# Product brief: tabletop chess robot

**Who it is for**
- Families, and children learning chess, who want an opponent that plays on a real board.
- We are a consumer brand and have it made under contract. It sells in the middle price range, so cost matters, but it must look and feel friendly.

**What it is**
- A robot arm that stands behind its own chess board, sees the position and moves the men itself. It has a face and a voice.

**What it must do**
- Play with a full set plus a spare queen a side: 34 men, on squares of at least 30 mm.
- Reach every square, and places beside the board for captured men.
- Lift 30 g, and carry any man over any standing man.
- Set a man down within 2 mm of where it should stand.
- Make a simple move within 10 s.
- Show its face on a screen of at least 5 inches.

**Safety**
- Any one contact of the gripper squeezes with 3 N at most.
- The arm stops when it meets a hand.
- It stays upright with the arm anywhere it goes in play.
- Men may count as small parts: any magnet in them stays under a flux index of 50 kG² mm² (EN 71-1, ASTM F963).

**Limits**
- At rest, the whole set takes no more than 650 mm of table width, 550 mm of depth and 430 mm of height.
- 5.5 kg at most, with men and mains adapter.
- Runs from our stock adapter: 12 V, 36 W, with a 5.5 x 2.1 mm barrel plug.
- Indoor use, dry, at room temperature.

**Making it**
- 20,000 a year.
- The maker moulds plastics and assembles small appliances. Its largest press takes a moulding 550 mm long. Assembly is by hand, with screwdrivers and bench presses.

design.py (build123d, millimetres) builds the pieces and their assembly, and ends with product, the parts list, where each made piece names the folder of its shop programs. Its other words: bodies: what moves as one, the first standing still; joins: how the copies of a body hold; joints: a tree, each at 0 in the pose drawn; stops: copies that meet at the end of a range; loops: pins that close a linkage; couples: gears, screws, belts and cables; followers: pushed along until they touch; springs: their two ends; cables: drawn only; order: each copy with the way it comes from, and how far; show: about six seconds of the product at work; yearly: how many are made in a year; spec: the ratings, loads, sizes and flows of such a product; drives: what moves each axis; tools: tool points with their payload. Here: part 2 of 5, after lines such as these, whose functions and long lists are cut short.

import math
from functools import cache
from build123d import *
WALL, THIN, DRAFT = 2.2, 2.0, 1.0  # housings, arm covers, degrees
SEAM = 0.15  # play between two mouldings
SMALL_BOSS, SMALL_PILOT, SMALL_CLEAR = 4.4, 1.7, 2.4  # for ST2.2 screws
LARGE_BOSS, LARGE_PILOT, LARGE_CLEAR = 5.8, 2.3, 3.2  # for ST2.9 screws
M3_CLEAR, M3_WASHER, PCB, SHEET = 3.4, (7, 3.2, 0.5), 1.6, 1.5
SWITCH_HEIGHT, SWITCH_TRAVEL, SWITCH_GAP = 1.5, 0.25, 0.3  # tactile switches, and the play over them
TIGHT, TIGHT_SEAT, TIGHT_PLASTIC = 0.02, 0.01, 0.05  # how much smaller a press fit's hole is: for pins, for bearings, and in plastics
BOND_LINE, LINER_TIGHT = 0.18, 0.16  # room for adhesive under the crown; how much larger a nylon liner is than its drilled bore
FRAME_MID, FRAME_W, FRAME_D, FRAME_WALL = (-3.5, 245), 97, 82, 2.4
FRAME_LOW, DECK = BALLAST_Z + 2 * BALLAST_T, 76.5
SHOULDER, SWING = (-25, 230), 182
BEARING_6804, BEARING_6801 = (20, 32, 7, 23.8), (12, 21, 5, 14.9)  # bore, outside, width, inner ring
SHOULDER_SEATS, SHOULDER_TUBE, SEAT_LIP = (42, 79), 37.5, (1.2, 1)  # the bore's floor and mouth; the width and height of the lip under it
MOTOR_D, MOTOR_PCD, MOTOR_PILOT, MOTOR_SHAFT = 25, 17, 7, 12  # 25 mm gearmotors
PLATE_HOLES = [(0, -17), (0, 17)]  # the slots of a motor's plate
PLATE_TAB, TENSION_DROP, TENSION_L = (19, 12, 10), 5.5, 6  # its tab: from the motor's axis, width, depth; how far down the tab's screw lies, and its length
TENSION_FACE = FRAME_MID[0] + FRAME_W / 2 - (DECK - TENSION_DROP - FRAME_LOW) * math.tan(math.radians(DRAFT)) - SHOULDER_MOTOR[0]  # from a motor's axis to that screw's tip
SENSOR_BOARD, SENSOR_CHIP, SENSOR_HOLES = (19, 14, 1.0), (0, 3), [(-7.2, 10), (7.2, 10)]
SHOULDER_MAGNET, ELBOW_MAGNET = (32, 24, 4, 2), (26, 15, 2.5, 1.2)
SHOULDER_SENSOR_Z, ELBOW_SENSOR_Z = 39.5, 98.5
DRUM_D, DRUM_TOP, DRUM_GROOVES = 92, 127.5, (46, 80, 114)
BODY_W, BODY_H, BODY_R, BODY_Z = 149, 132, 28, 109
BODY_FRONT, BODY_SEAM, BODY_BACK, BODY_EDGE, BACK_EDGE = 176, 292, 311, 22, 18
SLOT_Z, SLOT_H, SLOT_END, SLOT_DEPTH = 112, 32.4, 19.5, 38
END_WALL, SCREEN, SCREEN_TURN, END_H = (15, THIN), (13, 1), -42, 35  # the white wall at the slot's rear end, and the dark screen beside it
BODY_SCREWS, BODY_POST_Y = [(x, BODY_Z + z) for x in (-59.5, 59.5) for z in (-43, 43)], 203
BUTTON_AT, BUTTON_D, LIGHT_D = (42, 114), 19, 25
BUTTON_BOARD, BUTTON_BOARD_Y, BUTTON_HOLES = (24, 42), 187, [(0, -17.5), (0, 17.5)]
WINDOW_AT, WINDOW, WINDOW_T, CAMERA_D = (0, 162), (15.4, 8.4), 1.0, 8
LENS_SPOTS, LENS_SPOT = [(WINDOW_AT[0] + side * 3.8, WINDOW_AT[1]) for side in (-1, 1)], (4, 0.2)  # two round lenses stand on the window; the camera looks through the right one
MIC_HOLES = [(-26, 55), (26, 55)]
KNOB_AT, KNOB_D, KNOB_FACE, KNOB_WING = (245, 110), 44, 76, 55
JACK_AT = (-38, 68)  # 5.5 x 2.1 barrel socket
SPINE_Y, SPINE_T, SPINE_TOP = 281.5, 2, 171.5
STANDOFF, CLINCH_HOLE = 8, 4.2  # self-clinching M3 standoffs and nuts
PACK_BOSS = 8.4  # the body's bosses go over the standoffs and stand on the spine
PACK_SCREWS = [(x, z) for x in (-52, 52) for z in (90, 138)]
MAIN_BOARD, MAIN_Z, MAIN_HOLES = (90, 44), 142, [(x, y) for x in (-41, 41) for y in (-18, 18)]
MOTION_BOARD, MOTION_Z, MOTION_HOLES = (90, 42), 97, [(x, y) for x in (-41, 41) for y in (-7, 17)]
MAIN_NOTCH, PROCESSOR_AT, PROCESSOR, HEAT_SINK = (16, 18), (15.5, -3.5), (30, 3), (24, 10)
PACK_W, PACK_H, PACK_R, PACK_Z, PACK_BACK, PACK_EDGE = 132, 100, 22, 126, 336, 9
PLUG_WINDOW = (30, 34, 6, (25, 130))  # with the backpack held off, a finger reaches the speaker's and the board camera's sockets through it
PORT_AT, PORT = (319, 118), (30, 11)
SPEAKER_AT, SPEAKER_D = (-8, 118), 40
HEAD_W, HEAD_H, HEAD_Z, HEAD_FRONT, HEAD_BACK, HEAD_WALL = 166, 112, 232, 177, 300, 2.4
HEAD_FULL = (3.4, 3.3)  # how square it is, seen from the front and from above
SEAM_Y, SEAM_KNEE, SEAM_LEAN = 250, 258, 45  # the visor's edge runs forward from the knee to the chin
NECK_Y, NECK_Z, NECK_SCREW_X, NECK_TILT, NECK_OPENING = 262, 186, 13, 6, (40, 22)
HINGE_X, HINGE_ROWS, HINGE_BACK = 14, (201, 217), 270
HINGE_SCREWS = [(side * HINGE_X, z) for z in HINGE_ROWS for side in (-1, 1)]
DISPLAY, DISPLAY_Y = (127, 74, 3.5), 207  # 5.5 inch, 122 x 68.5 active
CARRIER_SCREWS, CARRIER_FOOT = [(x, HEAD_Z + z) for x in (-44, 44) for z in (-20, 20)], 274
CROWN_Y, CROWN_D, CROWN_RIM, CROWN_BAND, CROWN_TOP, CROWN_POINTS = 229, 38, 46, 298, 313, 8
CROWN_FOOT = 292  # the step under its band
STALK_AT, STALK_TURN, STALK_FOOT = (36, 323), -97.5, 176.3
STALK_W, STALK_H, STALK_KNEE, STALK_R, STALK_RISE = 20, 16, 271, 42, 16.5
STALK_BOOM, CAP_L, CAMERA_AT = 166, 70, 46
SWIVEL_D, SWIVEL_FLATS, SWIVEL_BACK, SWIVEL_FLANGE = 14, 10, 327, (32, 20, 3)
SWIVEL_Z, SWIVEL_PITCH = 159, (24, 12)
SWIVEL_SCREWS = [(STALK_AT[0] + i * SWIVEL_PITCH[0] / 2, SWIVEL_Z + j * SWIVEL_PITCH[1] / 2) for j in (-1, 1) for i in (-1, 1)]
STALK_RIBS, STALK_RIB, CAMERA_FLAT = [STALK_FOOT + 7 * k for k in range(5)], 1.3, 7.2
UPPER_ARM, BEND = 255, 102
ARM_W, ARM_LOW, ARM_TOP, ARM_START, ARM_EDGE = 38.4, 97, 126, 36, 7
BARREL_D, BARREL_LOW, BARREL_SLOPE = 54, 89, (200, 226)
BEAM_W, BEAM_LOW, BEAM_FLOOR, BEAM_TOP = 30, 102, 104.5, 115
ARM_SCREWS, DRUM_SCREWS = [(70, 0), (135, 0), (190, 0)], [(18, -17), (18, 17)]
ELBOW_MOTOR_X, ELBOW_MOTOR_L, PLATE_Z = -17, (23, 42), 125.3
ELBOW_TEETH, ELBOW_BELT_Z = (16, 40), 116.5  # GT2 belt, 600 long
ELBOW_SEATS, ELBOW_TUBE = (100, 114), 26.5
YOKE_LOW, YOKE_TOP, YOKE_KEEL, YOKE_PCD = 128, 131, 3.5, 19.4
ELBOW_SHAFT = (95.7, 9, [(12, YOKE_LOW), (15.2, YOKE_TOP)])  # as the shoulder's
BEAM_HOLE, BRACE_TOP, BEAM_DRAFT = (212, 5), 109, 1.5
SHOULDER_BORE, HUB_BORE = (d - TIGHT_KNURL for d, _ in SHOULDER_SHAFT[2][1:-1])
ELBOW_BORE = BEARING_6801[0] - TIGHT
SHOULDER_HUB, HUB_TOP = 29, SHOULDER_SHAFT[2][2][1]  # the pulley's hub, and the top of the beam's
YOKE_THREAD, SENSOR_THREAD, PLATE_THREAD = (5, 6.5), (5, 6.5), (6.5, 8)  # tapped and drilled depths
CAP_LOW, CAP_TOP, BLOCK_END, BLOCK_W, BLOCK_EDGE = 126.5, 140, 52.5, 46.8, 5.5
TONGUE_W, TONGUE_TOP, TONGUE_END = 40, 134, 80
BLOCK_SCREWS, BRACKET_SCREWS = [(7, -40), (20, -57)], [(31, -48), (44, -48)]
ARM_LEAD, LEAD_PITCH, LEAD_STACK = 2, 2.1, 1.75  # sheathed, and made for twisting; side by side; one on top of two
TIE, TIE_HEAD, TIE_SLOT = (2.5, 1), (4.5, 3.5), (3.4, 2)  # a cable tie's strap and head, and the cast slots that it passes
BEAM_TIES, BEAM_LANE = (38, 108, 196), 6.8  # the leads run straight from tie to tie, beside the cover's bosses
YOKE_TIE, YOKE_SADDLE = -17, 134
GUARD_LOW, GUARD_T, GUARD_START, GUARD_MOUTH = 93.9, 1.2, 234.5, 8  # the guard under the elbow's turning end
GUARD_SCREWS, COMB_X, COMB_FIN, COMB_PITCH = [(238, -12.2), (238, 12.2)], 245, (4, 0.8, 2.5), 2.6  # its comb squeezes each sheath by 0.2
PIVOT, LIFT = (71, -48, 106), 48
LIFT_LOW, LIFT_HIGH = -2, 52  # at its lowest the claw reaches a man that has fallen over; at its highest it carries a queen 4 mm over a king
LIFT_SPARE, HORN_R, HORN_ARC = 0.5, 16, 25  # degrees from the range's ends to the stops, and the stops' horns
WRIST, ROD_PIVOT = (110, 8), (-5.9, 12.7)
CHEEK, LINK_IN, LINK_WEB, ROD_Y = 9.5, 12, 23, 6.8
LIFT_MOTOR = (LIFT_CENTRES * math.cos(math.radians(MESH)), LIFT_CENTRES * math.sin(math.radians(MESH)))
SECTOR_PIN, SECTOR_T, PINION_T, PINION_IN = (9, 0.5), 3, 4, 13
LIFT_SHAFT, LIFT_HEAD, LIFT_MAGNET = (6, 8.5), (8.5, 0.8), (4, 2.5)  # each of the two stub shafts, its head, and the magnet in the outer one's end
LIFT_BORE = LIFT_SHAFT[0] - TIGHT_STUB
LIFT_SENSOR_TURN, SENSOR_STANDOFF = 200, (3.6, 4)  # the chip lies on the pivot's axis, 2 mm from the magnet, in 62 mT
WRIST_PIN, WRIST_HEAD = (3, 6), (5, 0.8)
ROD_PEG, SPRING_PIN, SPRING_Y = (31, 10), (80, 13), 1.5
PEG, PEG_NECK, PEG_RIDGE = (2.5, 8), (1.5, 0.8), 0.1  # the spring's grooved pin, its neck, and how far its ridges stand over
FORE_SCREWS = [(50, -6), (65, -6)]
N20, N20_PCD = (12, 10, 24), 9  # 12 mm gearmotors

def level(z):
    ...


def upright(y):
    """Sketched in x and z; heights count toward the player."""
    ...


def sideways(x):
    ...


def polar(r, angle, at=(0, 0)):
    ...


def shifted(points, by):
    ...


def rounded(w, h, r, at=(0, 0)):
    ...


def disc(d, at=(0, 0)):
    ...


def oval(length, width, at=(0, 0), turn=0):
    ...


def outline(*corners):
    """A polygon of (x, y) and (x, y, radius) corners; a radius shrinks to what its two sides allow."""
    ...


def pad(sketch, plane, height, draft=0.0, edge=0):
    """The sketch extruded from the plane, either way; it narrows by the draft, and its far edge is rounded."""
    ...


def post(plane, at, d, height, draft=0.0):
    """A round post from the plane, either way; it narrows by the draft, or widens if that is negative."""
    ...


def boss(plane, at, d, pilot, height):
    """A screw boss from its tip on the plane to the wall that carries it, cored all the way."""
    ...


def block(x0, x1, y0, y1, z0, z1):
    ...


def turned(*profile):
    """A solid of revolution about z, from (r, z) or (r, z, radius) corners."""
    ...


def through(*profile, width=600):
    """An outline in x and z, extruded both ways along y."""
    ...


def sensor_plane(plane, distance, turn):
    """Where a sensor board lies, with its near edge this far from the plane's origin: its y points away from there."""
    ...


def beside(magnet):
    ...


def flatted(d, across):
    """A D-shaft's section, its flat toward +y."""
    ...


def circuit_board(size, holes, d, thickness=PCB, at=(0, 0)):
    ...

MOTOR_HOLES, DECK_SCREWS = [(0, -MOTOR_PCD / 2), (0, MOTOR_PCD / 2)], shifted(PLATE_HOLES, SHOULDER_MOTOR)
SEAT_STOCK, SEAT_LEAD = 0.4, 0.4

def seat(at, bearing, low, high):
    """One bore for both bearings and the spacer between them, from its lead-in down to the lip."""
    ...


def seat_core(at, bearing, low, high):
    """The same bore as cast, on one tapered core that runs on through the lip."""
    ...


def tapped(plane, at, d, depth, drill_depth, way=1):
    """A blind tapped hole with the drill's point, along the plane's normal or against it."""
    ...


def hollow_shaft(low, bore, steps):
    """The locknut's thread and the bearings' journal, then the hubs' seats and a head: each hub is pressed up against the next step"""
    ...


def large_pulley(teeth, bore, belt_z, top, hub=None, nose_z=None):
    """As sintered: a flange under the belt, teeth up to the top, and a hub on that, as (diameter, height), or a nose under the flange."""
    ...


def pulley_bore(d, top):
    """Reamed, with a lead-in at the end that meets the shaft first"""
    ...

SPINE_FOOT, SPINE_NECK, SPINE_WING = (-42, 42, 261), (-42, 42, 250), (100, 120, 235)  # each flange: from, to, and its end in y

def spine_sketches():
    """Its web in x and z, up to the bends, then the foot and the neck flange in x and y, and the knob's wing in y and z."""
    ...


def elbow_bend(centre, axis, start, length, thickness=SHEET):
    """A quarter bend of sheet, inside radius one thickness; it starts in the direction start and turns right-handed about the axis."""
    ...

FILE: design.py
def make_spine():
    """It carries the boards, the neck and the volume knob"""
    web, foot, neck, wing = spine_sketches()
    y = SPINE_Y - 2 * SPINE_T
    with BuildPart() as spine:
        add(pad(web, upright(SPINE_Y), SPINE_T))
        add(elbow_bend((SPINE_FOOT[0], y, DECK + 2 * SPINE_T), (1, 0, 0), (0, 0, -1), SPINE_FOOT[1] - SPINE_FOOT[0], SPINE_T))
        add(elbow_bend((SPINE_NECK[0], y, SPINE_TOP - 2 * SPINE_T), (1, 0, 0), (0, 1, 0), SPINE_NECK[1] - SPINE_NECK[0], SPINE_T))
        add(elbow_bend((KNOB_WING - SPINE_T, y, SPINE_WING[0]), (0, 0, 1), (1, 0, 0), SPINE_WING[1] - SPINE_WING[0], SPINE_T))
        add([pad(foot, level(DECK), SPINE_T), pad(neck, level(SPINE_TOP), -SPINE_T), pad(wing, sideways(KNOB_WING), SPINE_T)])
    return spine.part


def make_main_board():
    with BuildPart() as board:
        add(circuit_board(MAIN_BOARD, MAIN_HOLES, 3.2))
        add(pad(rounded(*MAIN_NOTCH, 1.5, (0, MAIN_BOARD[1] / 2)), level(0), PCB), mode=Mode.SUBTRACT)
    return board.part


def make_motion_board():
    return circuit_board(MOTION_BOARD, MOTION_HOLES, 3.2)


def make_button_board():
    return circuit_board(BUTTON_BOARD, BUTTON_HOLES, SMALL_CLEAR)


# ---------------------------------------------------------------- body shells

@cache
def body_half(side, inset=0.0):
    """The front (1) or the rear (-1) of the body, from the seam."""
    depth, edge = (BODY_SEAM - BODY_FRONT, BODY_EDGE) if side > 0 else (BODY_BACK - BODY_SEAM, BACK_EDGE)
    return pad(rounded(BODY_W - 2 * inset, BODY_H - 2 * inset, BODY_R - inset, (0, BODY_Z)), upright(BODY_SEAM), side * (depth - inset), DRAFT, edge - inset)


def arm_slot(ledge=0.0):
    """The slot round the front and the left side; it opens toward the front for draft, as do the ledges that line it."""
    front, half = BODY_FRONT - 4, SLOT_H / 2 + ledge
    lean = (BODY_SEAM - front) * math.tan(math.radians(0.5))
    with BuildPart() as slot:
        for y, grow in ((BODY_SEAM, 0), (front, lean * (2.1 if ledge else 1))):
            with BuildSketch(upright(y)):
                add(outline((-90, SLOT_Z - half - grow), (SLOT_END + ledge + grow - 1, SLOT_Z - half - grow, 2),
                            (SLOT_END + ledge + grow - 1, SLOT_Z + half + grow, 2), (-90, SLOT_Z + half + grow)))
        loft(ruled=True)
    return slot.part


def frame_opening():
    """The body's open floor."""
    x0, x1, y = FRAME_MID[0] - FRAME_W / 2 - 0.3, FRAME_MID[0] + FRAME_W / 2 + 0.3, FRAME_MID[1] - FRAME_D / 2 - 0.5
    return pad(outline((x0 - 1, BODY_SEAM + 1), (x0, y, 7), (x1, y, 7), (x1 + 1, BODY_SEAM + 1)), level(BODY_Z - BODY_H / 2 - 3), 10)


def knob_opening():
    return post(sideways(BODY_W / 2 - 6), KNOB_AT, KNOB_D + 1, 40, -DRAFT)


def neck_slot(start, play=0.0):
    """The neck's opening runs back to the seam, so that the body's front comes off under the head"""
    x, lean = NECK_OPENING[0] / 2 - play, (BODY_SEAM - start) * math.tan(math.radians(DRAFT))
    return pad(outline((-x - 1, BODY_SEAM), (lean - x - 1, start, 3), (x + 1 - lean, start, 3), (x + 1, BODY_SEAM)), level(SPINE_TOP - 2), 10)


def neck_tongue():
    """It fills that slot behind the hinge"""
    under = BODY_Z + BODY_H / 2 - WALL
    wedge = pad(outline((NECK_Y, under + 0.3), (BODY_SEAM, under), (BODY_SEAM, under + 5), (NECK_Y, under + 5)), sideways(-30), 60)
    return neck_slot(NECK_Y + NECK_OPENING[1] / 2, SEAM) & wedge & body_half(1)


def window_patch(play=0.0):
    return pad(oval(WINDOW[0] - play, WINDOW[1] - play, WINDOW_AT), upright(BODY_FRONT + 14), 20) - body_half(1, WINDOW_T)


def make_body_front():
    (x, y), sweep, rear = SHOULDER, 36, BODY_FRONT + SLOT_DEPTH
    with BuildPart() as inside:
        add(arm_slot(1.1))
        add(pad(outline((x - sweep - 1, BODY_SEAM + 1), (x - sweep, y - sweep, 30), (x + sweep - 4, y - sweep, 26), (x + sweep - 3, rear), (40, rear),
                        (40, BODY_SEAM + 1)), level(80), 60), mode=Mode.SUBTRACT)
        add([boss(upright(BODY_POST_Y), at, LARGE_BOSS, LARGE_PILOT, 28) for at in BODY_SCREWS])
        add([boss(upright(BUTTON_BOARD_Y), at, SMALL_BOSS, SMALL_PILOT, 12) for at in shifted(BUTTON_HOLES, BUTTON_AT)])
        add(post(upright(BODY_FRONT + 4), BUTTON_AT, LIGHT_D + 3, 4, -DRAFT))
        add(boss(upright(BODY_FRONT + 16), LENS_SPOTS[1], CAMERA_D + 2.6, CAMERA_D + 0.2, 16))
        add(boss(upright(BODY_FRONT + 13), MIC_HOLES[1], 6.6, 4.12, 13))
        add(body_half(1, 1.6), mode=Mode.INTERSECT)
    with BuildPart() as shell:
        add(body_half(1))
        add(body_half(1, WALL), mode=Mode.SUBTRACT)
        add(inside.part)
        add([arm_slot(), frame_opening(), knob_opening(), neck_slot(NECK_Y - NECK_OPENING[1] / 2), window_patch()], mode=Mode.SUBTRACT)
        add([post(upright(BODY_FRONT + 10), at, d, 12) for at, d in [(BUTTON_AT, LIGHT_D + 0.1), (LENS_SPOTS[1], 5.5)] + [(at, 1.3) for at in MIC_HOLES]], mode=Mode.SUBTRACT)
    return shell.part


def body_wells():
    return [post(upright(BODY_POST_Y + 2.4), at, 8.4, BODY_POST_Y - BODY_BACK - 2, -0.5) for at in BODY_SCREWS]


def vent_slots(y, depth):
    return [pad(oval(26, 2.6, (x, MAIN_Z - 2), 90), upright(y), depth) for x in range(-30, 7, 6)]


END_EDGE = (END_WALL[0] + WALL + SEAM - BODY_W / 2, BODY_SEAM)
END_PLANE = Plane((END_EDGE[0] - END_WALL[0] / 2, BODY_SEAM, SLOT_Z), x_dir=(-1, 0, 0), z_dir=(0, 1, 0))
SCREEN_PLANE = Plane((*polar(SCREEN[0] / 2 + SEAM, SCREEN_TURN, END_EDGE), SLOT_Z), x_dir=(*polar(-1, SCREEN_TURN), 0), z_dir=(*polar(1, SCREEN_TURN + 90), 0))


def end_ribs():
    """The slot's end wall and its screen are bonded to their edges"""
    near, far = (tuple(SCREEN_PLANE.from_local_coords((side * SCREEN[0] / 2, 0, SCREEN[1])))[:2] for side in (1, -1))
    seat = BODY_SEAM + END_WALL[1]
    shape = pad(outline((-BODY_W / 2, seat), (near[0], seat), near, far, (far[0] + 0.3, BODY_BACK), (-BODY_W / 2, BODY_BACK)), level(SLOT_Z - END_H), 2 * END_H)
    return [pad(rounded(BODY_W, 1.5, 0, (0, SLOT_Z + z)), upright(BODY_BACK), BODY_BACK - SPINE_Y, 0.5) & shape for z in (-12, 12)]


def make_slot_end():
    with BuildPart() as wall:
        extrude(rounded(END_WALL[0], END_H, 1), END_WALL[1])
    return wall.part


def make_slot_screen():
    with BuildPart() as screen:
        extrude(rounded(SCREEN[0], END_H, 1), SCREEN[1])
    return screen.part


def make_body_rear():
    tongues = [(side, BODY_Z + z) for side in (-1, 1) for z in (-26, 26)]  # they line up the seam
    with BuildPart() as inside:
        add([pad(rounded(3.4, 8, 0, (x * (BODY_W / 2 - WALL - 0.5), z)), upright(BODY_SEAM), -14, -0.6) for x, z in tongues])
        add([post(upright(BODY_POST_Y), at, 11.6, BODY_POST_Y - BODY_BACK, -0.5) for at in BODY_SCREWS])
        add([boss(upright(SPINE_Y), at, PACK_BOSS, CLINCH_HOLE + 0.3, SPINE_Y - BODY_BACK) for at in PACK_SCREWS] + end_ribs())
        add(body_half(-1, WALL / 2) + block(-70, 70, BODY_POST_Y, BODY_SEAM, 50, 170), mode=Mode.INTERSECT)
    with BuildPart() as shell:
        add(body_half(-1))
        add(body_half(-1, WALL), mode=Mode.SUBTRACT)
        add(inside.part)
        add([pad(rounded(2, 8, 0, (x * (BODY_W / 2 - WALL - 1.2), z)), upright(BODY_SEAM), 3, DRAFT) for x, z in tongues] + [neck_tongue()])
        add(body_wells(), mode=Mode.SUBTRACT)
        add([post(upright(BODY_POST_Y), at, LARGE_CLEAR, -3) for at in BODY_SCREWS], mode=Mode.SUBTRACT)
        add([post(upright(BODY_BACK), at, d, 3) for at, d in [(JACK_AT, 8.2)] + [(at, M3_CLEAR) for at in PACK_SCREWS]], mode=Mode.SUBTRACT)
        add([*vent_slots(BODY_BACK, 3), pad(rounded(*PLUG_WINDOW), upright(BODY_BACK), 3)], mode=Mode.SUBTRACT)
    return shell.part


def make_chest_window():
    with BuildPart() as window:
        add(window_patch(0.2))
        add(body_half(1), mode=Mode.INTERSECT)
        add([(post(upright(BODY_FRONT + 14), at, LENS_SPOT[0], 20) & body_half(1, -LENS_SPOT[1])) - body_half(1, WINDOW_T / 2) for at in LENS_SPOTS])
    return window.part


def make_light_ring():
    """Its flange lies at z = 0, its face toward +z."""
    bore = BUTTON_D / 2 + 0.2
    with BuildPart() as ring:
        add(turned((bore, -1.2), (LIGHT_D / 2 + 1.3, -1.2), (LIGHT_D / 2 + 1.3, 0), (LIGHT_D / 2, 0), (LIGHT_D / 2 - 0.06, 3.7), (LIGHT_D / 2 - 0.7, 3.7), (bore, 1.2)))
    return ring.part


def make_power_button():
    r, stem = BUTTON_D / 2, BODY_FRONT + 4 - BUTTON_BOARD_Y + SWITCH_HEIGHT + SWITCH_GAP
    with BuildPart() as button:
        add(turned((0, stem), (1.1, stem), (1.25, 0.9), (r - 1.6, 0.9), (r - 1.5, -2.4), (r + 1.2, -2.4), (r + 1.2, -1.2), (r, -1.2), (r - 0.07, 2.6, 0.6), (0, 2.4)))
    return button.part


KNOB_DEPTH, KNOB_SEAT = 14, 8


def make_volume_knob():
    """Its face lies at z = 0; a dimple takes the fingertip."""
    r = KNOB_D / 2
    with BuildPart() as knob:
        add(turned((0, 0), (r - 0.15, 0, 1.5), (r, -8), (r - 1.8, -8), (r - 1.95, -2.4), (4.8, -2.4), (4.6, -KNOB_DEPTH), (0, -KNOB_DEPTH)))
        add(post(level(-KNOB_DEPTH), (0, 0), 6.3, 3, 2), mode=Mode.SUBTRACT)
        add(post(level(-KNOB_DEPTH), (0, 0), 5.92, KNOB_SEAT), mode=Mode.SUBTRACT)  # for a knurled 6 mm shaft
        add(post(level(KNOB_SEAT - KNOB_DEPTH), (0, 0), 4.6, 3.6, 2), mode=Mode.SUBTRACT)
        with Locations((0, 12, 13.1)):
            Sphere(14, mode=Mode.SUBTRACT, rotation=(90, 0, 0))
    return knob.part


# ---------------------------------------------------------------- backpack

def pack_body(inset=0.0):
    return pad(rounded(PACK_W - 2 * inset, PACK_H - 2 * inset, PACK_R - inset, (0, PACK_Z)), upright(BODY_BACK), BODY_BACK - PACK_BACK + inset, DRAFT, PACK_EDGE - inset)


def swivel_opening(play=0.0):
    """A notch from the cover's rim, so that the swivel goes in with the stalk on it"""
    (x, y), r = STALK_AT, SWIVEL_D / 2 + 0.2 - play
    return pad(outline((x - r - 0.2, BODY_BACK), (x + r + 0.2, BODY_BACK), (x + r, y + r, r), (x - r, y + r, r)), level(PACK_Z + PACK_H / 2 - 5), 10)


def pack_tab():
    """It fills the notch in front of the stalk"""
    top, reach = PACK_Z + PACK_H / 2, STALK_AT[1] - SWIVEL_D / 2 - 0.3
    side = outline((BODY_BACK, top - 4), (BODY_BACK + THIN, top - 4), (BODY_BACK + THIN, top - WALL), (reach, top - WALL + 0.05), (reach, top - 0.1), (BODY_BACK, top))
    return pad(side, sideways(STALK_AT[0] - SWIVEL_D), 2 * SWIVEL_D) & swivel_opening(SEAM)


def make_pack_plate():
    inset = WALL + SEAM
    with BuildPart() as plate:
        add([pad(rounded(PACK_W - 2 * inset, PACK_H - 2 * inset, PACK_R - inset, (0, PACK_Z)), upright(BODY_BACK), -THIN), pack_tab()])
        add([post(upright(BODY_BACK), at, M3_CLEAR, -THIN) for at in PACK_SCREWS], mode=Mode.SUBTRACT)
        add([*vent_slots(BODY_BACK, -THIN), pad(rounded(*PLUG_WINDOW), upright(BODY_BACK), -THIN)], mode=Mode.SUBTRACT)
    return plate.part


PORT_FLOOR = PACK_W / 2 - 1.2


def port_recess(side):
    return pad(oval(*PORT, PORT_AT, 90), sideways(side * PORT_FLOOR), side * 40)


def pack_wells():
    return [post(upright(BODY_BACK + 2 * THIN), at, M3_WASHER[0] + 0.6, -30, -0.5) for at in PACK_SCREWS]


def make_pack_cover():
    with BuildPart() as inside:
        add([post(upright(BODY_BACK + THIN), at, M3_WASHER[0] + 3.8, -30, -0.5) for at in PACK_SCREWS])
        add([post(upright(SWIVEL_BACK), at, LARGE_BOSS, -12, -0.5) for at in SWIVEL_SCREWS])
        add([pad(rounded(1.2, 36, 0, (x, SWIVEL_Z)), upright(SWIVEL_BACK), -12, -0.5) for x, _ in SWIVEL_SCREWS[:2]])  # ribs tie them to the roof
        add(boss(upright(PACK_BACK - WALL - 2.5), SPEAKER_AT, SPEAKER_D + 2.8, SPEAKER_D + 0.2, -4))
        add(pack_body(WALL / 2), mode=Mode.INTERSECT)
    with BuildPart() as cover:
        add(pack_body())
        add(pack_body(WALL), mode=Mode.SUBTRACT)
        add(inside.part)
        add(pack_wells() + [port_recess(-1), port_recess(1), swivel_opening()], mode=Mode.SUBTRACT)
        add([post(upright(BODY_BACK), at, M3_CLEAR, -5) for at in PACK_SCREWS], mode=Mode.SUBTRACT)
        add([post(upright(SWIVEL_BACK), at, LARGE_PILOT, -7.3, 0.5) for at in SWIVEL_SCREWS], mode=Mode.SUBTRACT)
        grille = [oval(length, 2.4, (SPEAKER_AT[0], SPEAKER_AT[1] + z)) for z, length in ((-12, 22), (-6, 31), (0, 33), (6, 31), (12, 22), (30, 44), (36, 44),
            (-30, 44), (-25, 44))]
        add([pad(slot, upright(PACK_BACK), WALL) for slot in grille], mode=Mode.SUBTRACT)
    return cover.part


def make_side_cap():
    with BuildPart() as cap:
        add(pad(oval(PORT[0] - 0.8, PORT[1] - 0.8), level(0), 1.5, 3, 0.5))
    return cap.part


# ---------------------------------------------------------------- head, crown and stalk

def visor_edge(z):
    return SEAM_Y - SEAM_LEAN * max(0, (SEAM_KNEE - z) / (SEAM_KNEE - HEAD_Z + HEAD_H / 2)) ** 1.25


def superellipse(angle, power):
    c, s = math.cos(angle), math.sin(angle)
    r = (abs(c) ** power + abs(s) ** power) ** (-1 / power)
    return r * c, r * s


@cache
def head_body(inset=0.0):
    """A pillow lofted from the face to the back of the head; its widest section follows the visor's edge."""
    rows, around, sections = 8, 32, []
    for k in range(-rows, rows + 1):
        size, depth = superellipse(math.radians(80) * abs(k) / rows, HEAD_FULL[1])
        size, depth = size * (1 - 0.025 * depth), 1 if abs(k) == rows else depth
        end, points = HEAD_FRONT + inset if k < 0 else HEAD_BACK - inset, []
        for i in range(around):
            x, z = superellipse(2 * math.pi * (i + 0.5) / around - math.pi / 2, HEAD_FULL[0])
            x, z = x * (HEAD_W / 2 - inset), z * (HEAD_H / 2 - inset)
            y = visor_edge(HEAD_Z + z)
            points.append((x * size, y + (end - y) * depth, HEAD_Z + z * size))
        sections.append(Wire([Edge.make_spline(points, periodic=True, parameters=list(range(around + 1)))]))
    return Solid.make_loft(sections)


def behind_visor(shift=0.0):
    edge = Edge.make_spline([(-150, visor_edge(z) + shift, z) for z in range(130, 341, 10)])
    corners = [edge @ 1, (-150, 400, (edge @ 1).Z), (-150, 400, (edge @ 0).Z), edge @ 0]
    return Solid.extrude(Face(Wire([edge, *(Edge.make_line(a, b) for a, b in zip(corners, corners[1:]))])), (300, 0, 0))


def head_opening():
    return pad(rounded(*NECK_OPENING, 3, (0, NECK_Y)), level(HEAD_Z - HEAD_H / 2 - 26), 38, DRAFT)


def hinge_ribs():
    """A box between the hinge's four bosses, with two gussets down to the head's floor"""
    low, high = HINGE_ROWS
    rib = lambda w, h, at, y: pad(rounded(w, h, 0, at), upright(y), y - HEAD_BACK, -0.5)
    return ([rib(2 * HINGE_X, 1.1, (0, z), HINGE_BACK + 0.5) for z in HINGE_ROWS] + [rib(1.1, high - low, (x, (low + high) / 2), HINGE_BACK + 0.5) for x in (-HINGE_X, HINGE_X)]
            + [rib(1.1, 26, (x, low - 13), NECK_Y + NECK_OPENING[1] / 2 + 1) for x in (-HINGE_X, HINGE_X)])


def make_head_shell():
    with BuildPart() as bosses:
        add([post(upright(HINGE_BACK), at, LARGE_BOSS, -30, -0.5) for at in HINGE_SCREWS] + hinge_ribs())
        add([post(upright(HINGE_BACK), at, LARGE_PILOT, -23, 0.3) for at in HINGE_SCREWS], mode=Mode.SUBTRACT)
        add([boss(upright(CARRIER_FOOT), at, LARGE_BOSS, LARGE_PILOT, -28) for at in CARRIER_SCREWS])
        add(head_body(1.3), mode=Mode.INTERSECT)
    with BuildPart() as shell:
        add(head_body() & behind_visor(0.3))
        add(head_body(1.3) & behind_visor(-2.2))  # the lip that the visor is bonded to
        add(head_body(HEAD_WALL), mode=Mode.SUBTRACT)
        add(bosses.part)
        add(head_opening(), mode=Mode.SUBTRACT)
    return shell.part


def make_visor():
    with BuildPart() as visor:
        add(head_body() - behind_visor())
        add(head_body(1.25) & behind_visor(-2.5), mode=Mode.SUBTRACT)
        add(head_body(HEAD_WALL), mode=Mode.SUBTRACT)
    return visor.part


def carrier_wells():
    return [post(upright(CARRIER_FOOT - THIN), at, 6.4, CARRIER_FOOT - DISPLAY_Y, -0.5) for at in CARRIER_SCREWS]


def make_display_carrier():
    """A tray for the display, on four hollow legs"""
    w, h, t = DISPLAY
    with BuildPart() as carrier:
        add(pad(rounded(w + 3.2, h + 3.2, 3, (0, HEAD_Z)), upright(DISPLAY_Y + t + THIN), THIN + 1.5, DRAFT))
        add(pad(rounded(w + 0.4, h + 0.4, 1.5, (0, HEAD_Z)), upright(DISPLAY_Y + t), 3), mode=Mode.SUBTRACT)
        add([post(upright(CARRIER_FOOT), at, 9.6, CARRIER_FOOT - DISPLAY_Y - t - 1, -0.5) for at in CARRIER_SCREWS])
        add(carrier_wells() + [post(upright(CARRIER_FOOT), at, LARGE_CLEAR, 3) for at in CARRIER_SCREWS], mode=Mode.SUBTRACT)
        add(pad(rounded(56, 44, 4, (0, HEAD_Z)), upright(DISPLAY_Y + t), -THIN), mode=Mode.SUBTRACT)
    return carrier.part


CROWN_FLOOR = HEAD_Z + HEAD_H / 2 + 3


def crown_hollow():
    """The bowl and the notches between the points."""
    r, rim = CROWN_D / 2, CROWN_RIM / 2
    bowl = turned((0, CROWN_FLOOR + 2.4), (r - 1.8, CROWN_FLOOR + 2.4, 1), (r - 1.6, CROWN_BAND + 1), (rim - 2.4, CROWN_TOP), (rim - 2.4, CROWN_TOP + 2), (0, CROWN_TOP + 2))
    notch = pad(outline((0, CROWN_TOP - 8.5, 1), (8.4, CROWN_TOP + 1), (-8.4, CROWN_TOP + 1)), sideways(r - 4), 11)
    return Pos(0, CROWN_Y) * bowl.fuse(*(notch.rotate(Axis.Z, 360 * (k + 0.5) / CROWN_POINTS) for k in range(CROWN_POINTS)))


def make_crown():
    """A narrow foot, a plain band, and two facets to each point."""
    r, low = CROWN_D / 2, CROWN_FLOOR - 12
    with BuildPart() as crown:
        for z, radius in ((CROWN_BAND, r + 1.8), (CROWN_TOP, CROWN_RIM / 2)):
            with BuildSketch(level(z)), Locations((0, CROWN_Y)):
                RegularPolygon(radius, 2 * CROWN_POINTS)
        loft()
        add(Pos(0, CROWN_Y) * turned((0, CROWN_FLOOR), (r - 2.8, CROWN_FLOOR), (r - 2.6, low), (r - 0.5, low), (r - 0.3, CROWN_FOOT), (r + 0.6, CROWN_FOOT + 0.5, 0.4),
                                     (r + 1.1, CROWN_BAND), (0, CROWN_BAND)))
        add(crown_hollow(), mode=Mode.SUBTRACT)
        add(Pos(0, 0, BOND_LINE) * head_body(), mode=Mode.SUBTRACT)
    return crown.part


BOOM = Pos(STALK_R, 0, STALK_KNEE) * Rot(0, 90 - STALK_RISE, 0) * Pos(-STALK_R, 0, 0)  # z runs along the boom, x down from it
SPIGOT, SPIGOT_L = 4.6, 60  # how much smaller than the stalk, and how long


def stalk_section(less):
    return oval(STALK_W - less, STALK_H - less, turn=90)


def stalk_body(less, boom):
    """Up from the backpack, round the knee and out along the boom."""
    section = stalk_section(less)
    knee = Solid.revolve((level(STALK_KNEE) * section).face(), 90 - STALK_RISE, Axis((STALK_R, 0, STALK_KNEE), (0, 1, 0)))
    return pad(section, level(STALK_FOOT), STALK_KNEE - STALK_FOOT).fuse(knee, BOOM * pad(section, level(0), boom))


def stalk_room():
    return stalk_body(3.6, STALK_BOOM - 3) + BOOM * pad(stalk_section(SPIGOT + 2.6), level(STALK_BOOM - 4), SPIGOT_L + 2.7, edge=4.2)


def camera_seat():
    """Its flat keeps its view square to the board."""
    section = Pos(0, STALK_BOOM + CAMERA_AT) * flatted(CAMERA_D + 0.1, CAMERA_FLAT + 0.1).rotate(Axis.Z, -90)
    return BOOM * pad(section, sideways(-3.5), 12)


def spigot_section(play=0.0):
    """The swivel's spigot has two flats, which clock the stalk to its detent."""
    return disc(SWIVEL_D + play) & rounded(SWIVEL_FLATS + play, 2 * SWIVEL_D, 0)


def stalk_half(side):
    with BuildPart() as half:
        add(stalk_body(0, STALK_BOOM))
        add(BOOM * pad(stalk_section(SPIGOT), level(STALK_BOOM), SPIGOT_L, edge=5.5))
        add(stalk_room(), mode=Mode.SUBTRACT)
        add([BOOM * pad(rounded(1.3, 12, 0, (x, STALK_BOOM + CAMERA_AT)), upright(side * 6.7), side * 6.7, DRAFT) for x in (-1.4, 1.4)])  # the camera's cradle
        for z in STALK_RIBS:  # they are shut in between the spigot's shoulder and its head
            rib = pad(rounded(STALK_H, STALK_RIB, 0, (0, z + STALK_RIB / 2)), upright(side * STALK_W / 2), side * STALK_W / 2, 0.5)
            add(rib & pad(stalk_section(1.8), level(z), STALK_RIB))
        add([camera_seat(), pad(spigot_section(0.06), level(STALK_FOOT), STALK_RIBS[-1] + STALK_RIB - STALK_FOOT)], mode=Mode.SUBTRACT)
        split(bisect_by=Plane.XZ, keep=Keep.BOTTOM if side > 0 else Keep.TOP)
    return half.part


def make_stalk_left():
    return stalk_half(1)


def make_stalk_right():
    return stalk_half(-1)


def cap_body(inset=0.0):
    return pad(stalk_section(2 * inset), level(0), CAP_L - inset, 0.5, 7 - inset)


def lens_opening():
    return post(sideways(4), (0, CAMERA_AT), 6.5, 30, -2)


def make_camera_cap():
    with BuildPart() as cap:
        add(cap_body())
        add([cap_body(1.7), lens_opening()], mode=Mode.SUBTRACT)
    return cap.part


# ---------------------------------------------------------------- upper arm: x runs from the shoulder to the elbow

ELBOW_SENSOR = sensor_plane(Plane((UPPER_ARM, 0, ELBOW_SENSOR_Z), z_dir=(0, 0, -1), x_dir=(1, 0, 0)), beside(ELBOW_MAGNET), 180)
ELBOW_SENSOR_HOLES = [tuple(ELBOW_SENSOR.from_local_coords(at))[:2] for at in SENSOR_HOLES]
PLATE_SCREWS, GUARD_TOP = shifted(PLATE_HOLES, (ELBOW_MOTOR_X, 0)), GUARD_LOW + GUARD_T


def beam_sketch(inset):
    y, root, end = BEAM_W / 2 - inset, 27 - inset, UPPER_ARM + (14 if inset == 0 else -9)
    return outline((-root, -root, 24 - inset), (20 - inset / 2, -root, 14 - inset), (36 - inset / 2, -y, 10 + inset), (end, -y, 13.9 if inset == 0 else 1),
                   (end, y, 13.9 if inset == 0 else 1), (36 - inset / 2, y, 10 + inset), (20 - inset / 2, root, 14 - inset), (-root, root, 24 - inset))


def tie_saddle(floor, top):
    """A rib across three leads that run along x"""
    return pad(rounded(TIE[0] + 0.3, 3 * LEAD_PITCH - 0.4, 0), level(floor), top - floor, 2)

def tie_slots(low, floor):
    """The cable tie goes down through the casting on both sides of its saddle"""
    return [pad(rounded(*TIE_SLOT, 0.5, (0, side * (3 * LEAD_PITCH + TIE_SLOT[1]) / 2)), level(low), floor - low, -3) for side in (-1, 1)]


def tension_lug():
    """The elbow belt's tension screw bears on its back"""
    back = ELBOW_MOTOR_X - TENSION_FACE - (PLATE_Z - TENSION_DROP - BEAM_LOW) * math.tan(math.radians(BEAM_DRAFT))
    return pad(rounded(9, 4.4, 0.8, (back + 4.5, 0)), level(BEAM_LOW), PLATE_Z - 2 - BEAM_LOW, BEAM_DRAFT)


@cache
def beam_casting():
    """A ribbed channel with the shoulder's hub at one end and the elbow's bearing tube at the other"""
    elbow, (low, high) = (UPPER_ARM, 0), ELBOW_SEATS
    braces = [(42, 64), (78, 103), (103, 128), (142, 163), (163, 184)]
    with BuildPart() as beam:
        add(pad(beam_sketch(0), level(BEAM_LOW), BEAM_TOP - BEAM_LOW, BEAM_DRAFT))
        add(pad(beam_sketch(2.2), level(BEAM_TOP), BEAM_FLOOR - BEAM_TOP, 3), mode=Mode.SUBTRACT)
        for k, (x0, x1) in enumerate(braces):
            run, across = x1 - x0, (BEAM_W - 3.5) * (-1) ** k
            add(Pos((x0 + x1) / 2, 0) * Rot(0, 0, math.degrees(math.atan2(across, run))) * pad(rounded(math.hypot(run, across), 2.2, 0), level(BEAM_FLOOR), BRACE_TOP - BEAM_FLOOR, 3))
        add([tension_lug()] + [Pos(x, BEAM_LANE) * tie_saddle(BEAM_FLOOR, BRACE_TOP) for x in BEAM_TIES])
        add([Pos(x, BEAM_LANE) * slot for x in BEAM_TIES for slot in tie_slots(BEAM_LOW, BEAM_FLOOR)], mode=Mode.SUBTRACT)
        add([post(level(BEAM_LOW), (0, 0), 30, HUB_TOP - BEAM_LOW, 2), post(level(BEAM_LOW), (0, 0), 30, ARM_LOW - BEAM_LOW, 2)])
        add([post(level(BEAM_FLOOR), elbow, ELBOW_TUBE + 0.6, high - BEAM_FLOOR, 2), post(level(BEAM_LOW), elbow, ELBOW_TUBE, low - SEAT_LIP[1] - BEAM_LOW, 2)])
        add([post(level(PLATE_Z), at, 5.4, BEAM_FLOOR - PLATE_Z, -1.2) for at in PLATE_SCREWS])
        add([post(level(BEAM_FLOOR), at, 6.2, 3.5, 3) for at in DRUM_SCREWS])
        add([post(level(ELBOW_SENSOR_Z), at, 4.2, BEAM_LOW - ELBOW_SENSOR_Z, -3) for at in ELBOW_SENSOR_HOLES])
        add([post(level(GUARD_TOP), at, 4.2, BEAM_LOW - GUARD_TOP, -2) for at in GUARD_SCREWS])
        add(seat_core(elbow, BEARING_6801, low, high), mode=Mode.SUBTRACT)
        add(post(level(high), elbow, BEAM_W + 4, BEAM_TOP - high, -10), mode=Mode.SUBTRACT)  # the walls step down under the pulley
        add([post(level(BEAM_LOW), (0, 0), HUB_BORE - 1.3, height, -2) for height in (8, -6)], mode=Mode.SUBTRACT)
        add([post(level(BEAM_LOW), at, LARGE_CLEAR, 3) for at in ARM_SCREWS], mode=Mode.SUBTRACT)
        add(pad(oval(22, 12, BEAM_HOLE), level(BEAM_LOW), 3), mode=Mode.SUBTRACT)
    return beam.part


def make_arm_beam():
    with BuildPart() as beam:
        add(beam_casting())
        add(seat((UPPER_ARM, 0), BEARING_6801, *ELBOW_SEATS), mode=Mode.SUBTRACT)
        add(turned((0, ARM_LOW), (HUB_BORE / 2, ARM_LOW), (HUB_BORE / 2, HUB_TOP - SEAT_LEAD), (HUB_BORE / 2 + SEAT_LEAD, HUB_TOP), (0, HUB_TOP)), mode=Mode.SUBTRACT)
        add([tapped(level(PLATE_Z), at, 3, *PLATE_THREAD, -1) for at in PLATE_SCREWS], mode=Mode.SUBTRACT)
        add([post(level(BEAM_LOW), at, 3, 6) for at in DRUM_SCREWS], mode=Mode.SUBTRACT)
        add([post(level(ELBOW_SENSOR_Z), at, 2, BEAM_FLOOR - ELBOW_SENSOR_Z) for at in ELBOW_SENSOR_HOLES], mode=Mode.SUBTRACT)
        add([tapped(level(GUARD_TOP), at, 2, *SENSOR_THREAD) for at in GUARD_SCREWS], mode=Mode.SUBTRACT)
    return beam.part


def make_lead_guard():
    """It stands still under the elbow's shaft, nut and magnet: the leads are held in its comb, and bend up round its own rounded mouth"""
    y, end, (length, fin, depth) = BEAM_W / 2, UPPER_ARM + BEAM_W / 2, COMB_FIN
    with BuildPart() as guard:
        add(pad(outline((GUARD_START, -y, 3), (end, -y, y - 1), (end, y, y - 1), (GUARD_START, y, 3)), level(GUARD_TOP), -GUARD_T, DRAFT))
        add(post(level(GUARD_TOP), (UPPER_ARM, 0), GUARD_MOUTH, -GUARD_T), mode=Mode.SUBTRACT)
        fillet(guard.faces().sort_by(Axis.Z)[0].inner_wires()[0].edges(), 1)
        add([pad(rounded(length, fin, 0.3, (COMB_X, (k - 1.5) * COMB_PITCH)), level(GUARD_LOW), -depth, 0.5) for k in range(4)])
        add([post(level(GUARD_TOP), at, SMALL_CLEAR, -GUARD_T) for at in GUARD_SCREWS], mode=Mode.SUBTRACT)
    return guard.part


def motor_plate_sketches():
    """The plate in x and y, up to the bend, and its tab in y and z."""
    reach, width, depth = PLATE_TAB
    with BuildSketch() as plate:
        add([rounded(18, math.dist(*PLATE_HOLES) + 10, 5), rounded(reach - SHEET, width, 0, ((reach - SHEET) / 2, 0))])
        add([disc(MOTOR_PILOT + 0.2)] + [disc(3.2, at) for at in MOTOR_HOLES] + [oval(6, M3_CLEAR, at) for at in PLATE_HOLES], mode=Mode.SUBTRACT)
    with BuildSketch() as tab:
        add(outline((-width / 2, -SHEET), (-width / 2, -depth, 2), (width / 2, -depth, 2), (width / 2, -SHEET)))
        add(disc(3, (0, -TENSION_DROP)), mode=Mode.SUBTRACT)
    return plate.sketch, tab.sketch


def make_motor_plate():
    """The screw in its tab draws it along its slots until the belt has 32 N a strand, so that the slack one stays taut at the peaks' 61 and 63 N of pull.
    Plucked, the shoulder's belt then sounds 650 Hz and the elbow's 118. Each motor bears 64 N of its 80"""
    (sketch, tab), (reach, width, _) = motor_plate_sketches(), PLATE_TAB
    with BuildPart() as plate:
        extrude(sketch, SHEET)
        add([elbow_bend((reach - SHEET, -width / 2, -SHEET), (0, 1, 0), (0, 0, 1), width), pad(tab, sideways(reach), SHEET)])
    return plate.part


def drum_body(inset=0.0):
    return post(level(DRUM_TOP), (0, 0), DRUM_D - 2 * inset, ARM_LOW + inset - DRUM_TOP, 0.6)


def drum_notch():
    return pad(rounded(30, ARM_W + 1.4, 0, (ARM_START + 14, 0)), level(DRUM_TOP + 1), ARM_LOW - DRUM_TOP - 2, 0.6)


def key_notch():
    """A hex key reaches the elbow belt's tension screw through it, at the back, inside the body"""
    low = PLATE_Z - TENSION_DROP - 2
    return pad(outline((-2.2, DRUM_TOP + 1), (-2, low, 1.5), (2, low, 1.5), (2.2, DRUM_TOP + 1)), sideways(-DRUM_D / 2 - 1), 5)


def drum_grooves(side):
    """Slanted grooves, all leaning the same way round."""
    slots = [oval(25, 4.4, (polar(DRUM_D / 2, a)[0], (ARM_LOW + DRUM_TOP) / 2), 90 + side * 22 * math.sin(math.radians(a))) for a in DRUM_GROOVES]
    return [pad(slot, upright(0), -side * DRUM_D) - drum_body(0.9) for slot in slots]


def make_drum():
    with BuildPart() as drum:
        add(drum_body())
        add(drum_body(THIN), mode=Mode.SUBTRACT)
        add([post(level(BEAM_LOW), at, 9.6, ARM_LOW + 1 - BEAM_LOW, -DRAFT) for at in DRUM_SCREWS])
        add([post(level(BEAM_LOW - THIN), at, 6.2, -5, -DRAFT) for at in DRUM_SCREWS], mode=Mode.SUBTRACT)
        add([post(level(ARM_LOW), at, d, 6) for at, d in [((0, 0), 30.4)] + [(at, M3_CLEAR) for at in DRUM_SCREWS]], mode=Mode.SUBTRACT)
        add([drum_notch(), key_notch(), *drum_grooves(1), *drum_grooves(-1)], mode=Mode.SUBTRACT)
    return drum.part


def arm_sketch(inset):
    """Straight sides that flare into the barrel."""
    y, r, flare = ARM_W / 2 - inset, BARREL_D / 2 - 3 - inset, 12
    meet = polar(r, 90 + flare, (UPPER_ARM, 0))
    knee = meet[0] - (meet[1] - y) / math.tan(math.radians(flare))
    with BuildSketch() as sketch:
        with BuildLine():
            for side in (-1, 1):
                FilletPolyline((0, side * y), (knee, side * y), (meet[0], side * meet[1]), radius=60 + inset)
            CenterArc((UPPER_ARM, 0), r, -90 - flare, 180 + 2 * flare)
            CenterArc((0, 0), y, 90, 180)
        make_face()
    return sketch.sketch


def arm_body(inset=0.0):
    height = ARM_TOP - BARREL_LOW - inset
    with BuildPart() as body:
        add(pad(arm_sketch(inset), level(BARREL_LOW), height, DRAFT, ARM_EDGE - inset))
        add(pad(disc(BARREL_D - 2 * inset, (UPPER_ARM, 0)), level(BARREL_LOW), height, 0.6, 0.8))
    return body.part


def under_arm(rise=0.0):
    """All below the arm's underside, which drops to the elbow's barrel."""
    x0, x1 = BARREL_SLOPE
    return through((-40, 40), (340, 40), (340, BARREL_LOW + rise), (x1, BARREL_LOW + rise, 30 - rise), (x0, ARM_LOW + rise, 30 + rise), (-40, ARM_LOW + rise))


def arm_mouth():
    return through((-50, 40), (ARM_START - 1, 40), (ARM_START + 0.5, ARM_TOP + 5), (-50, ARM_TOP + 5))


def make_arm_cover():
    with BuildPart() as cover:
        add(arm_body())
        add([arm_body(THIN), under_arm(), arm_mouth()], mode=Mode.SUBTRACT)
        add([boss(level(BEAM_FLOOR), at, LARGE_BOSS, LARGE_PILOT, ARM_TOP - BEAM_FLOOR - 1) for at in ARM_SCREWS])
        add(post(level(ARM_TOP), (UPPER_ARM, 0), 27, -THIN), mode=Mode.SUBTRACT)
    return cover.part


def arm_wells():
    return [post(level(BEAM_LOW - THIN), at, 6.2, -5, -DRAFT) for at in ARM_SCREWS]


def make_arm_plate():
    with BuildPart() as plate:
        add(under_arm(THIN) - under_arm())
        add(arm_body(THIN + SEAM) - arm_mouth(), mode=Mode.INTERSECT)
        add([post(level(BEAM_LOW), at, 9.6, ARM_LOW + 1 - BEAM_LOW, -DRAFT) for at in ARM_SCREWS])
        add(arm_wells() + [post(level(ARM_LOW), at, LARGE_CLEAR, 6) for at in ARM_SCREWS], mode=Mode.SUBTRACT)
    return plate.part


# ---------------------------------------------------------------- elbow: on its axis, x along the forearm

YOKE_SCREWS, YOKE_BORE = [polar(YOKE_PCD / 2, 45 + 90 * k) for k in range(4)], ELBOW_SHAFT[2][-1][0] + 0.05
YOKE_TIE_PLACE = Pos(0, YOKE_TIE) * Rot(0, 0, -90)


def make_elbow_shaft():
    return hollow_shaft(*ELBOW_SHAFT)


def elbow_pulley_blank():
    return large_pulley(ELBOW_TEETH[1], ELBOW_BORE, ELBOW_BELT_Z + 0.1, YOKE_LOW, nose_z=ELBOW_SEATS[1])


def make_elbow_pulley():
    with BuildPart() as pulley:
        add(elbow_pulley_blank())
        add([pulley_bore(ELBOW_BORE, YOKE_LOW)] + [tapped(level(YOKE_LOW), at, 2, *YOKE_THREAD, -1) for at in YOKE_SCREWS], mode=Mode.SUBTRACT)
    return pulley.part


@cache
def yoke_casting():
    """A cranked plate with two ribs and a keel, from the elbow's pulley to the lift bracket"""
    y = PIVOT[1]
    shape = lambda i: [(-20 + i, 16 - i, 16 - i), (-17 + i, -12 + i / 2, 16 - i), (3 + i, -47 + i / 2, 6), (16 + i / 2, -62.5 + i, 5 - i), (24.5 - i, -62.5 + i, 1)]
    inner = lambda i: [(24.5 - i, -31 - i / 2, 3), (15 - i, -18, 10), (17 - i, 16 - i, 16 - i)]
    nose = [(24.5, y - 8), (49.5, y - 8, 2), (49.5, y + 8, 2), (24.5, y + 8)]
    with BuildPart() as yoke:
        add(pad(outline(*shape(0), *nose, *inner(0)), level(YOKE_LOW), YOKE_TOP - YOKE_LOW, 2))
        add(pad(rounded(37, 9.6, 3, (30, y)), level(YOKE_LOW), -YOKE_KEEL, 3))
        for a, b in (((-13.5, -11), (2, -36)), ((10.5, -13), (17, -35))):  # ribs
            turn, mid = math.degrees(math.atan2(b[1] - a[1], b[0] - a[0])), ((a[0] + b[0]) / 2, (a[1] + b[1]) / 2)
            add(pad(oval(math.dist(a, b) + 2.6, 2.6, mid, turn), level(YOKE_TOP), 4, 3))
        add(YOKE_TIE_PLACE * tie_saddle(YOKE_TOP, YOKE_SADDLE))
        add([YOKE_TIE_PLACE * slot for slot in tie_slots(YOKE_LOW, YOKE_TOP)], mode=Mode.SUBTRACT)
        add([post(level(YOKE_LOW), at, d, 3) for at, d in [((0, 0), YOKE_BORE - 0.65)] + [(at, 2.5) for at in BLOCK_SCREWS + YOKE_SCREWS]], mode=Mode.SUBTRACT)
    return yoke.part


def make_elbow_yoke():
    with BuildPart() as yoke:
        add(yoke_casting())
        add([post(level(YOKE_TOP), at, d, -7) for at, d in [((0, 0), YOKE_BORE)] + [(at, 3) for at in BRACKET_SCREWS]], mode=Mode.SUBTRACT)
    return yoke.part


def block_sketch(inset):
    """The cap over the barrel and the block beside it."""
    r, y0, y1, end = BARREL_D / 2 + 0.4 - inset, PIVOT[1] - BLOCK_W / 2 + inset, PIVOT[1] + BLOCK_W / 2 - inset, BLOCK_END - inset
    slant = 214  # the outer wall's normal
    corner = ((r - y0 * math.sin(math.radians(slant))) / math.cos(math.radians(slant)), y0)
    with BuildSketch() as sketch:
        with BuildLine():
            FilletPolyline(polar(r, slant), corner, (end, y0), radius=15 - inset)
            Line((end, y0), (end, y1))
            FilletPolyline((end, y1), (r, y1), (r, 0), radius=9 + inset)
            CenterArc((0, 0), r, 0, slant)
        make_face()
    return sketch.sketch


def block_body(inset=0.0):
    with BuildPart() as body:
        add(pad(block_sketch(inset), level(BARREL_LOW), CAP_TOP - BARREL_LOW - inset, 0.7, BLOCK_EDGE - inset))
        add(pad(rounded(62, TONGUE_W - 2 * inset, 0, (BLOCK_END + 16, PIVOT[1])), level(BARREL_LOW), TONGUE_TOP - BARREL_LOW - inset, 0.7, 4.5 - inset))
    return body.part


def barrel_room(grow=0.0):
    """What the block leaves free under its cap, for the barrel and the arm."""
    side = PIVOT[1] + BLOCK_W / 2 + 1.5
    with BuildSketch() as sketch:
        Circle(BARREL_D / 2 + 1.6 + grow)
        add(outline((-70, 60), (-70, -62), (-36, -48 - grow), (0, -22 - grow), (22, side - grow), (70, side + 1 - grow), (70, 60)))
    return pad(sketch.sketch, level(BARREL_LOW - 1), CAP_LOW - BARREL_LOW + 1, 0.7)


TONGUE_EDGE = [(62, 80), (62.2, BARREL_LOW), (64, BARREL_LOW + 4), (TONGUE_END + 0.6, PIVOT[2] - 3)]


def tongue_cut():
    """In front of and below the tongue's cheeks."""
    return through(*TONGUE_EDGE, (TONGUE_END, CAP_TOP), (120, CAP_TOP), (120, 80))


def under_tongue():
    return through(*TONGUE_EDGE, (TONGUE_END + 1.4, 80))


def make_elbow_cover():
    with BuildPart() as cover:
        add(block_body())
        add([block_body(THIN), barrel_room(), tongue_cut()], mode=Mode.SUBTRACT)
        add([boss(level(YOKE_TOP), at, SMALL_BOSS, SMALL_PILOT, CAP_TOP - YOKE_TOP - 1.2) for at in BLOCK_SCREWS])
    return cover.part


WELL_FLOOR = 1.6


def block_wells():
    return [post(level(YOKE_LOW - WELL_FLOOR), at, 4.8, BARREL_LOW - YOKE_LOW, -0.5) for at in BLOCK_SCREWS]


def make_elbow_plate():
    with BuildPart() as plate:
        add(block_body(THIN + SEAM) & block(-40, 61.5, -80, 0, BARREL_LOW, BARREL_LOW + THIN))
        add(barrel_room(0.3), mode=Mode.SUBTRACT)
        add([post(level(YOKE_LOW), at, 7.4, BARREL_LOW + 1 - YOKE_LOW, -0.5) for at in BLOCK_SCREWS])
        add(block_wells() + [post(level(YOKE_LOW), at, SMALL_CLEAR, -3) for at in BLOCK_SCREWS], mode=Mode.SUBTRACT)
    return plate.part


# ---------------------------------------------------------------- lift and forearm: on the lift pivot, x along the level forearm

LIFT_SENSOR = sensor_plane(Plane((0, SENSOR_STANDOFF[1] + SENSOR_BOARD[2] - CHEEK, 0), x_dir=(1, 0, 0), z_dir=(0, -1, 0)), -SENSOR_CHIP[1], LIFT_SENSOR_TURN)
LIFT_SENSOR_HOLES = [tuple(LIFT_SENSOR.from_local_coords(at))[::2] for at in SENSOR_HOLES]
LIFT_MOTOR_HOLES = shifted([(-N20_PCD / 2, 0), (N20_PCD / 2, 0)], LIFT_MOTOR)
BRACKET_WEB, BRACKET_SPAN, LINK_SPAN = YOKE_TOP - PIVOT[2], (-45, -21.5), (43, 72)
BRACKET_HOLES = [(x - PIVOT[0], 0) for x, _ in BRACKET_SCREWS]
ROD_END = (WRIST[0] + ROD_PIVOT[0], WRIST[1] + ROD_PIVOT[1])
LIFT_BUSH, ROD_BUSH = (LIFT_SHAFT[0], 7.5, 3, 11), (3, 4.5, 2.2, 6)  # bore, outside, length, flange


def cheek_sketch(side):
    """A cheek of the lift bracket: the motor is screwed to the one, and passes through the other"""
    (x0, x1), top = BRACKET_SPAN, BRACKET_WEB - SHEET
    holes = [((0, 0), LIFT_BUSH[1]), (ROD_PIVOT, 3 - TIGHT)]
    holes += [(LIFT_MOTOR, 4.1)] + [(at, 1.8) for at in LIFT_MOTOR_HOLES] + [(at, SENSOR_STANDOFF[0]) for at in LIFT_SENSOR_HOLES] if side < 0 else []
    holes += [(at, 4.4) for at in LIFT_SENSOR_HOLES] if side > 0 else []  # for the driver
    with BuildSketch() as sketch:
        add(outline((x0, top), (x0, 6, 6), (-7, -15.5, 6), (8, -9.5, 6), (7.5, 5, 6), (-2, 20, 5), (x1, top - 2), (x1, top)))
        add([disc(d, at) for at, d in holes], mode=Mode.SUBTRACT)
        if side > 0:
            add(rounded(N20[0] + 1.5, N20[1] + 1.5, 1.5, LIFT_MOTOR), mode=Mode.SUBTRACT)
    return sketch.sketch


def web_sketch(span, inside, holes, d):
    with BuildSketch() as sketch:
        add(rounded(span[1] - span[0], 2 * (inside - SHEET), 0, (sum(span) / 2, 0)))
        add([disc(d, at) for at in holes], mode=Mode.SUBTRACT)
    return sketch.sketch


def channel(web, web_z, span, inside, cheeks):
    """A web with two cheeks bent down from it."""
    with BuildPart() as part:
        add(pad(web, level(web_z), SHEET))
        for side, cheek in zip((-1, 1), cheeks):
            add(elbow_bend((span[0], side * (inside - SHEET), web_z - SHEET), (1, 0, 0), (0, 1, 0) if side > 0 else (0, 0, 1), span[1] - span[0]))
            add(pad(cheek, upright(side * inside), -side * SHEET))
    return part.part


def bracket_sketches():
    return web_sketch(BRACKET_SPAN, CHEEK, BRACKET_HOLES, M3_CLEAR), BRACKET_WEB, BRACKET_SPAN, CHEEK, [cheek_sketch(-1), cheek_sketch(1)]


def make_lift_bracket():
    return channel(*bracket_sketches())


def stop_horns():
    """Two horns meet the rod's pivot pin just outside the lift's range, so that a hand on the forearm bears on steel"""
    pin = math.degrees(math.atan2(ROD_PIVOT[1], ROD_PIVOT[0]))
    reach = math.degrees(math.asin(1.5 / math.hypot(*ROD_PIVOT))) + LIFT_SPARE
    front, rear = pin - LIFT_HIGH - reach, pin - LIFT_LOW + reach
    horns = [(HORN_R, front - HORN_ARC, 1.5), (HORN_R, front, 1), (HORN_R / 2, front, 1.5), (HORN_R / 2, rear, 3.5), (HORN_R, rear, 1), (HORN_R, rear + HORN_ARC, 1.5)]
    return [(17, 7.2, 3), *((*polar(r, angle), corner) for r, angle, corner in horns), (-7, -2.5, 4)]


def link_cheek(side):
    """A cheek of the lift link, from the pivot to the wrist; its neck fills the room between the elbow's tongue and the forearm's plate"""
    (x0, x1), top, (x, z) = LINK_SPAN, LINK_WEB - SHEET, WRIST
    heel = stop_horns() if side > 0 else [(-6.5, 6.5, 6)]
    with BuildSketch() as sketch:
        add(outline((x0, top), (x0, top - 2), (25, 7, 12), *heel, (-6.5, -6.5, 6), (19, -6.2, 10), (32.3, 2.4, 12.5), (66, 4.5, 20), (92, 13.4, 8),
                    (x - 1, z - 7, 4.5), (x + 7, z + 1, 4.5), (97, 21.5, 12), (x1, top - 2), (x1, top)))
        add(disc(LIFT_BORE), mode=Mode.SUBTRACT)
        add([disc(d - TIGHT, at) for at, d in [(WRIST, WRIST_PIN[0]), (SPRING_PIN, 2.5)] + [(SECTOR_PIN, 2.5)] * (side < 0)], mode=Mode.SUBTRACT)
    return sketch.sketch


def link_sketches():
    return web_sketch(LINK_SPAN, LINK_IN, FORE_SCREWS, SMALL_CLEAR), LINK_WEB, LINK_SPAN, LINK_IN, [link_cheek(-1), link_cheek(1)]


def make_lift_link():
    return channel(*link_sketches())


def rod_sketch():
    """Cranked to pass under the elbow's tongue; its eyes stand as far apart as the link's"""
    (x0, z0), (x1, z1) = ROD_PIVOT, ROD_END
    with BuildSketch() as sketch:
        add(outline((x0, z0 - 2.6), (10, 3.4, 10), (20, 3.4, 10), (51, 14.4, 20), (x1, z1 - 2.6), (x1, z1 + 2.6), (49.5, 19.5, 20), (19, 8.6, 6), (11, 8.6, 6), (x0, z0 + 3)))
        add([disc(9, ROD_PIVOT), disc(9, ROD_END), disc(7, ROD_PEG)])
        add([disc(ROD_BUSH[1], ROD_PIVOT), disc(ROD_BUSH[1], ROD_END), disc(PEG[0], ROD_PEG)], mode=Mode.SUBTRACT)
    return sketch.sketch


def make_level_rod():
    with BuildPart() as rod:
        extrude(rod_sketch(), SHEET)
    return rod.part
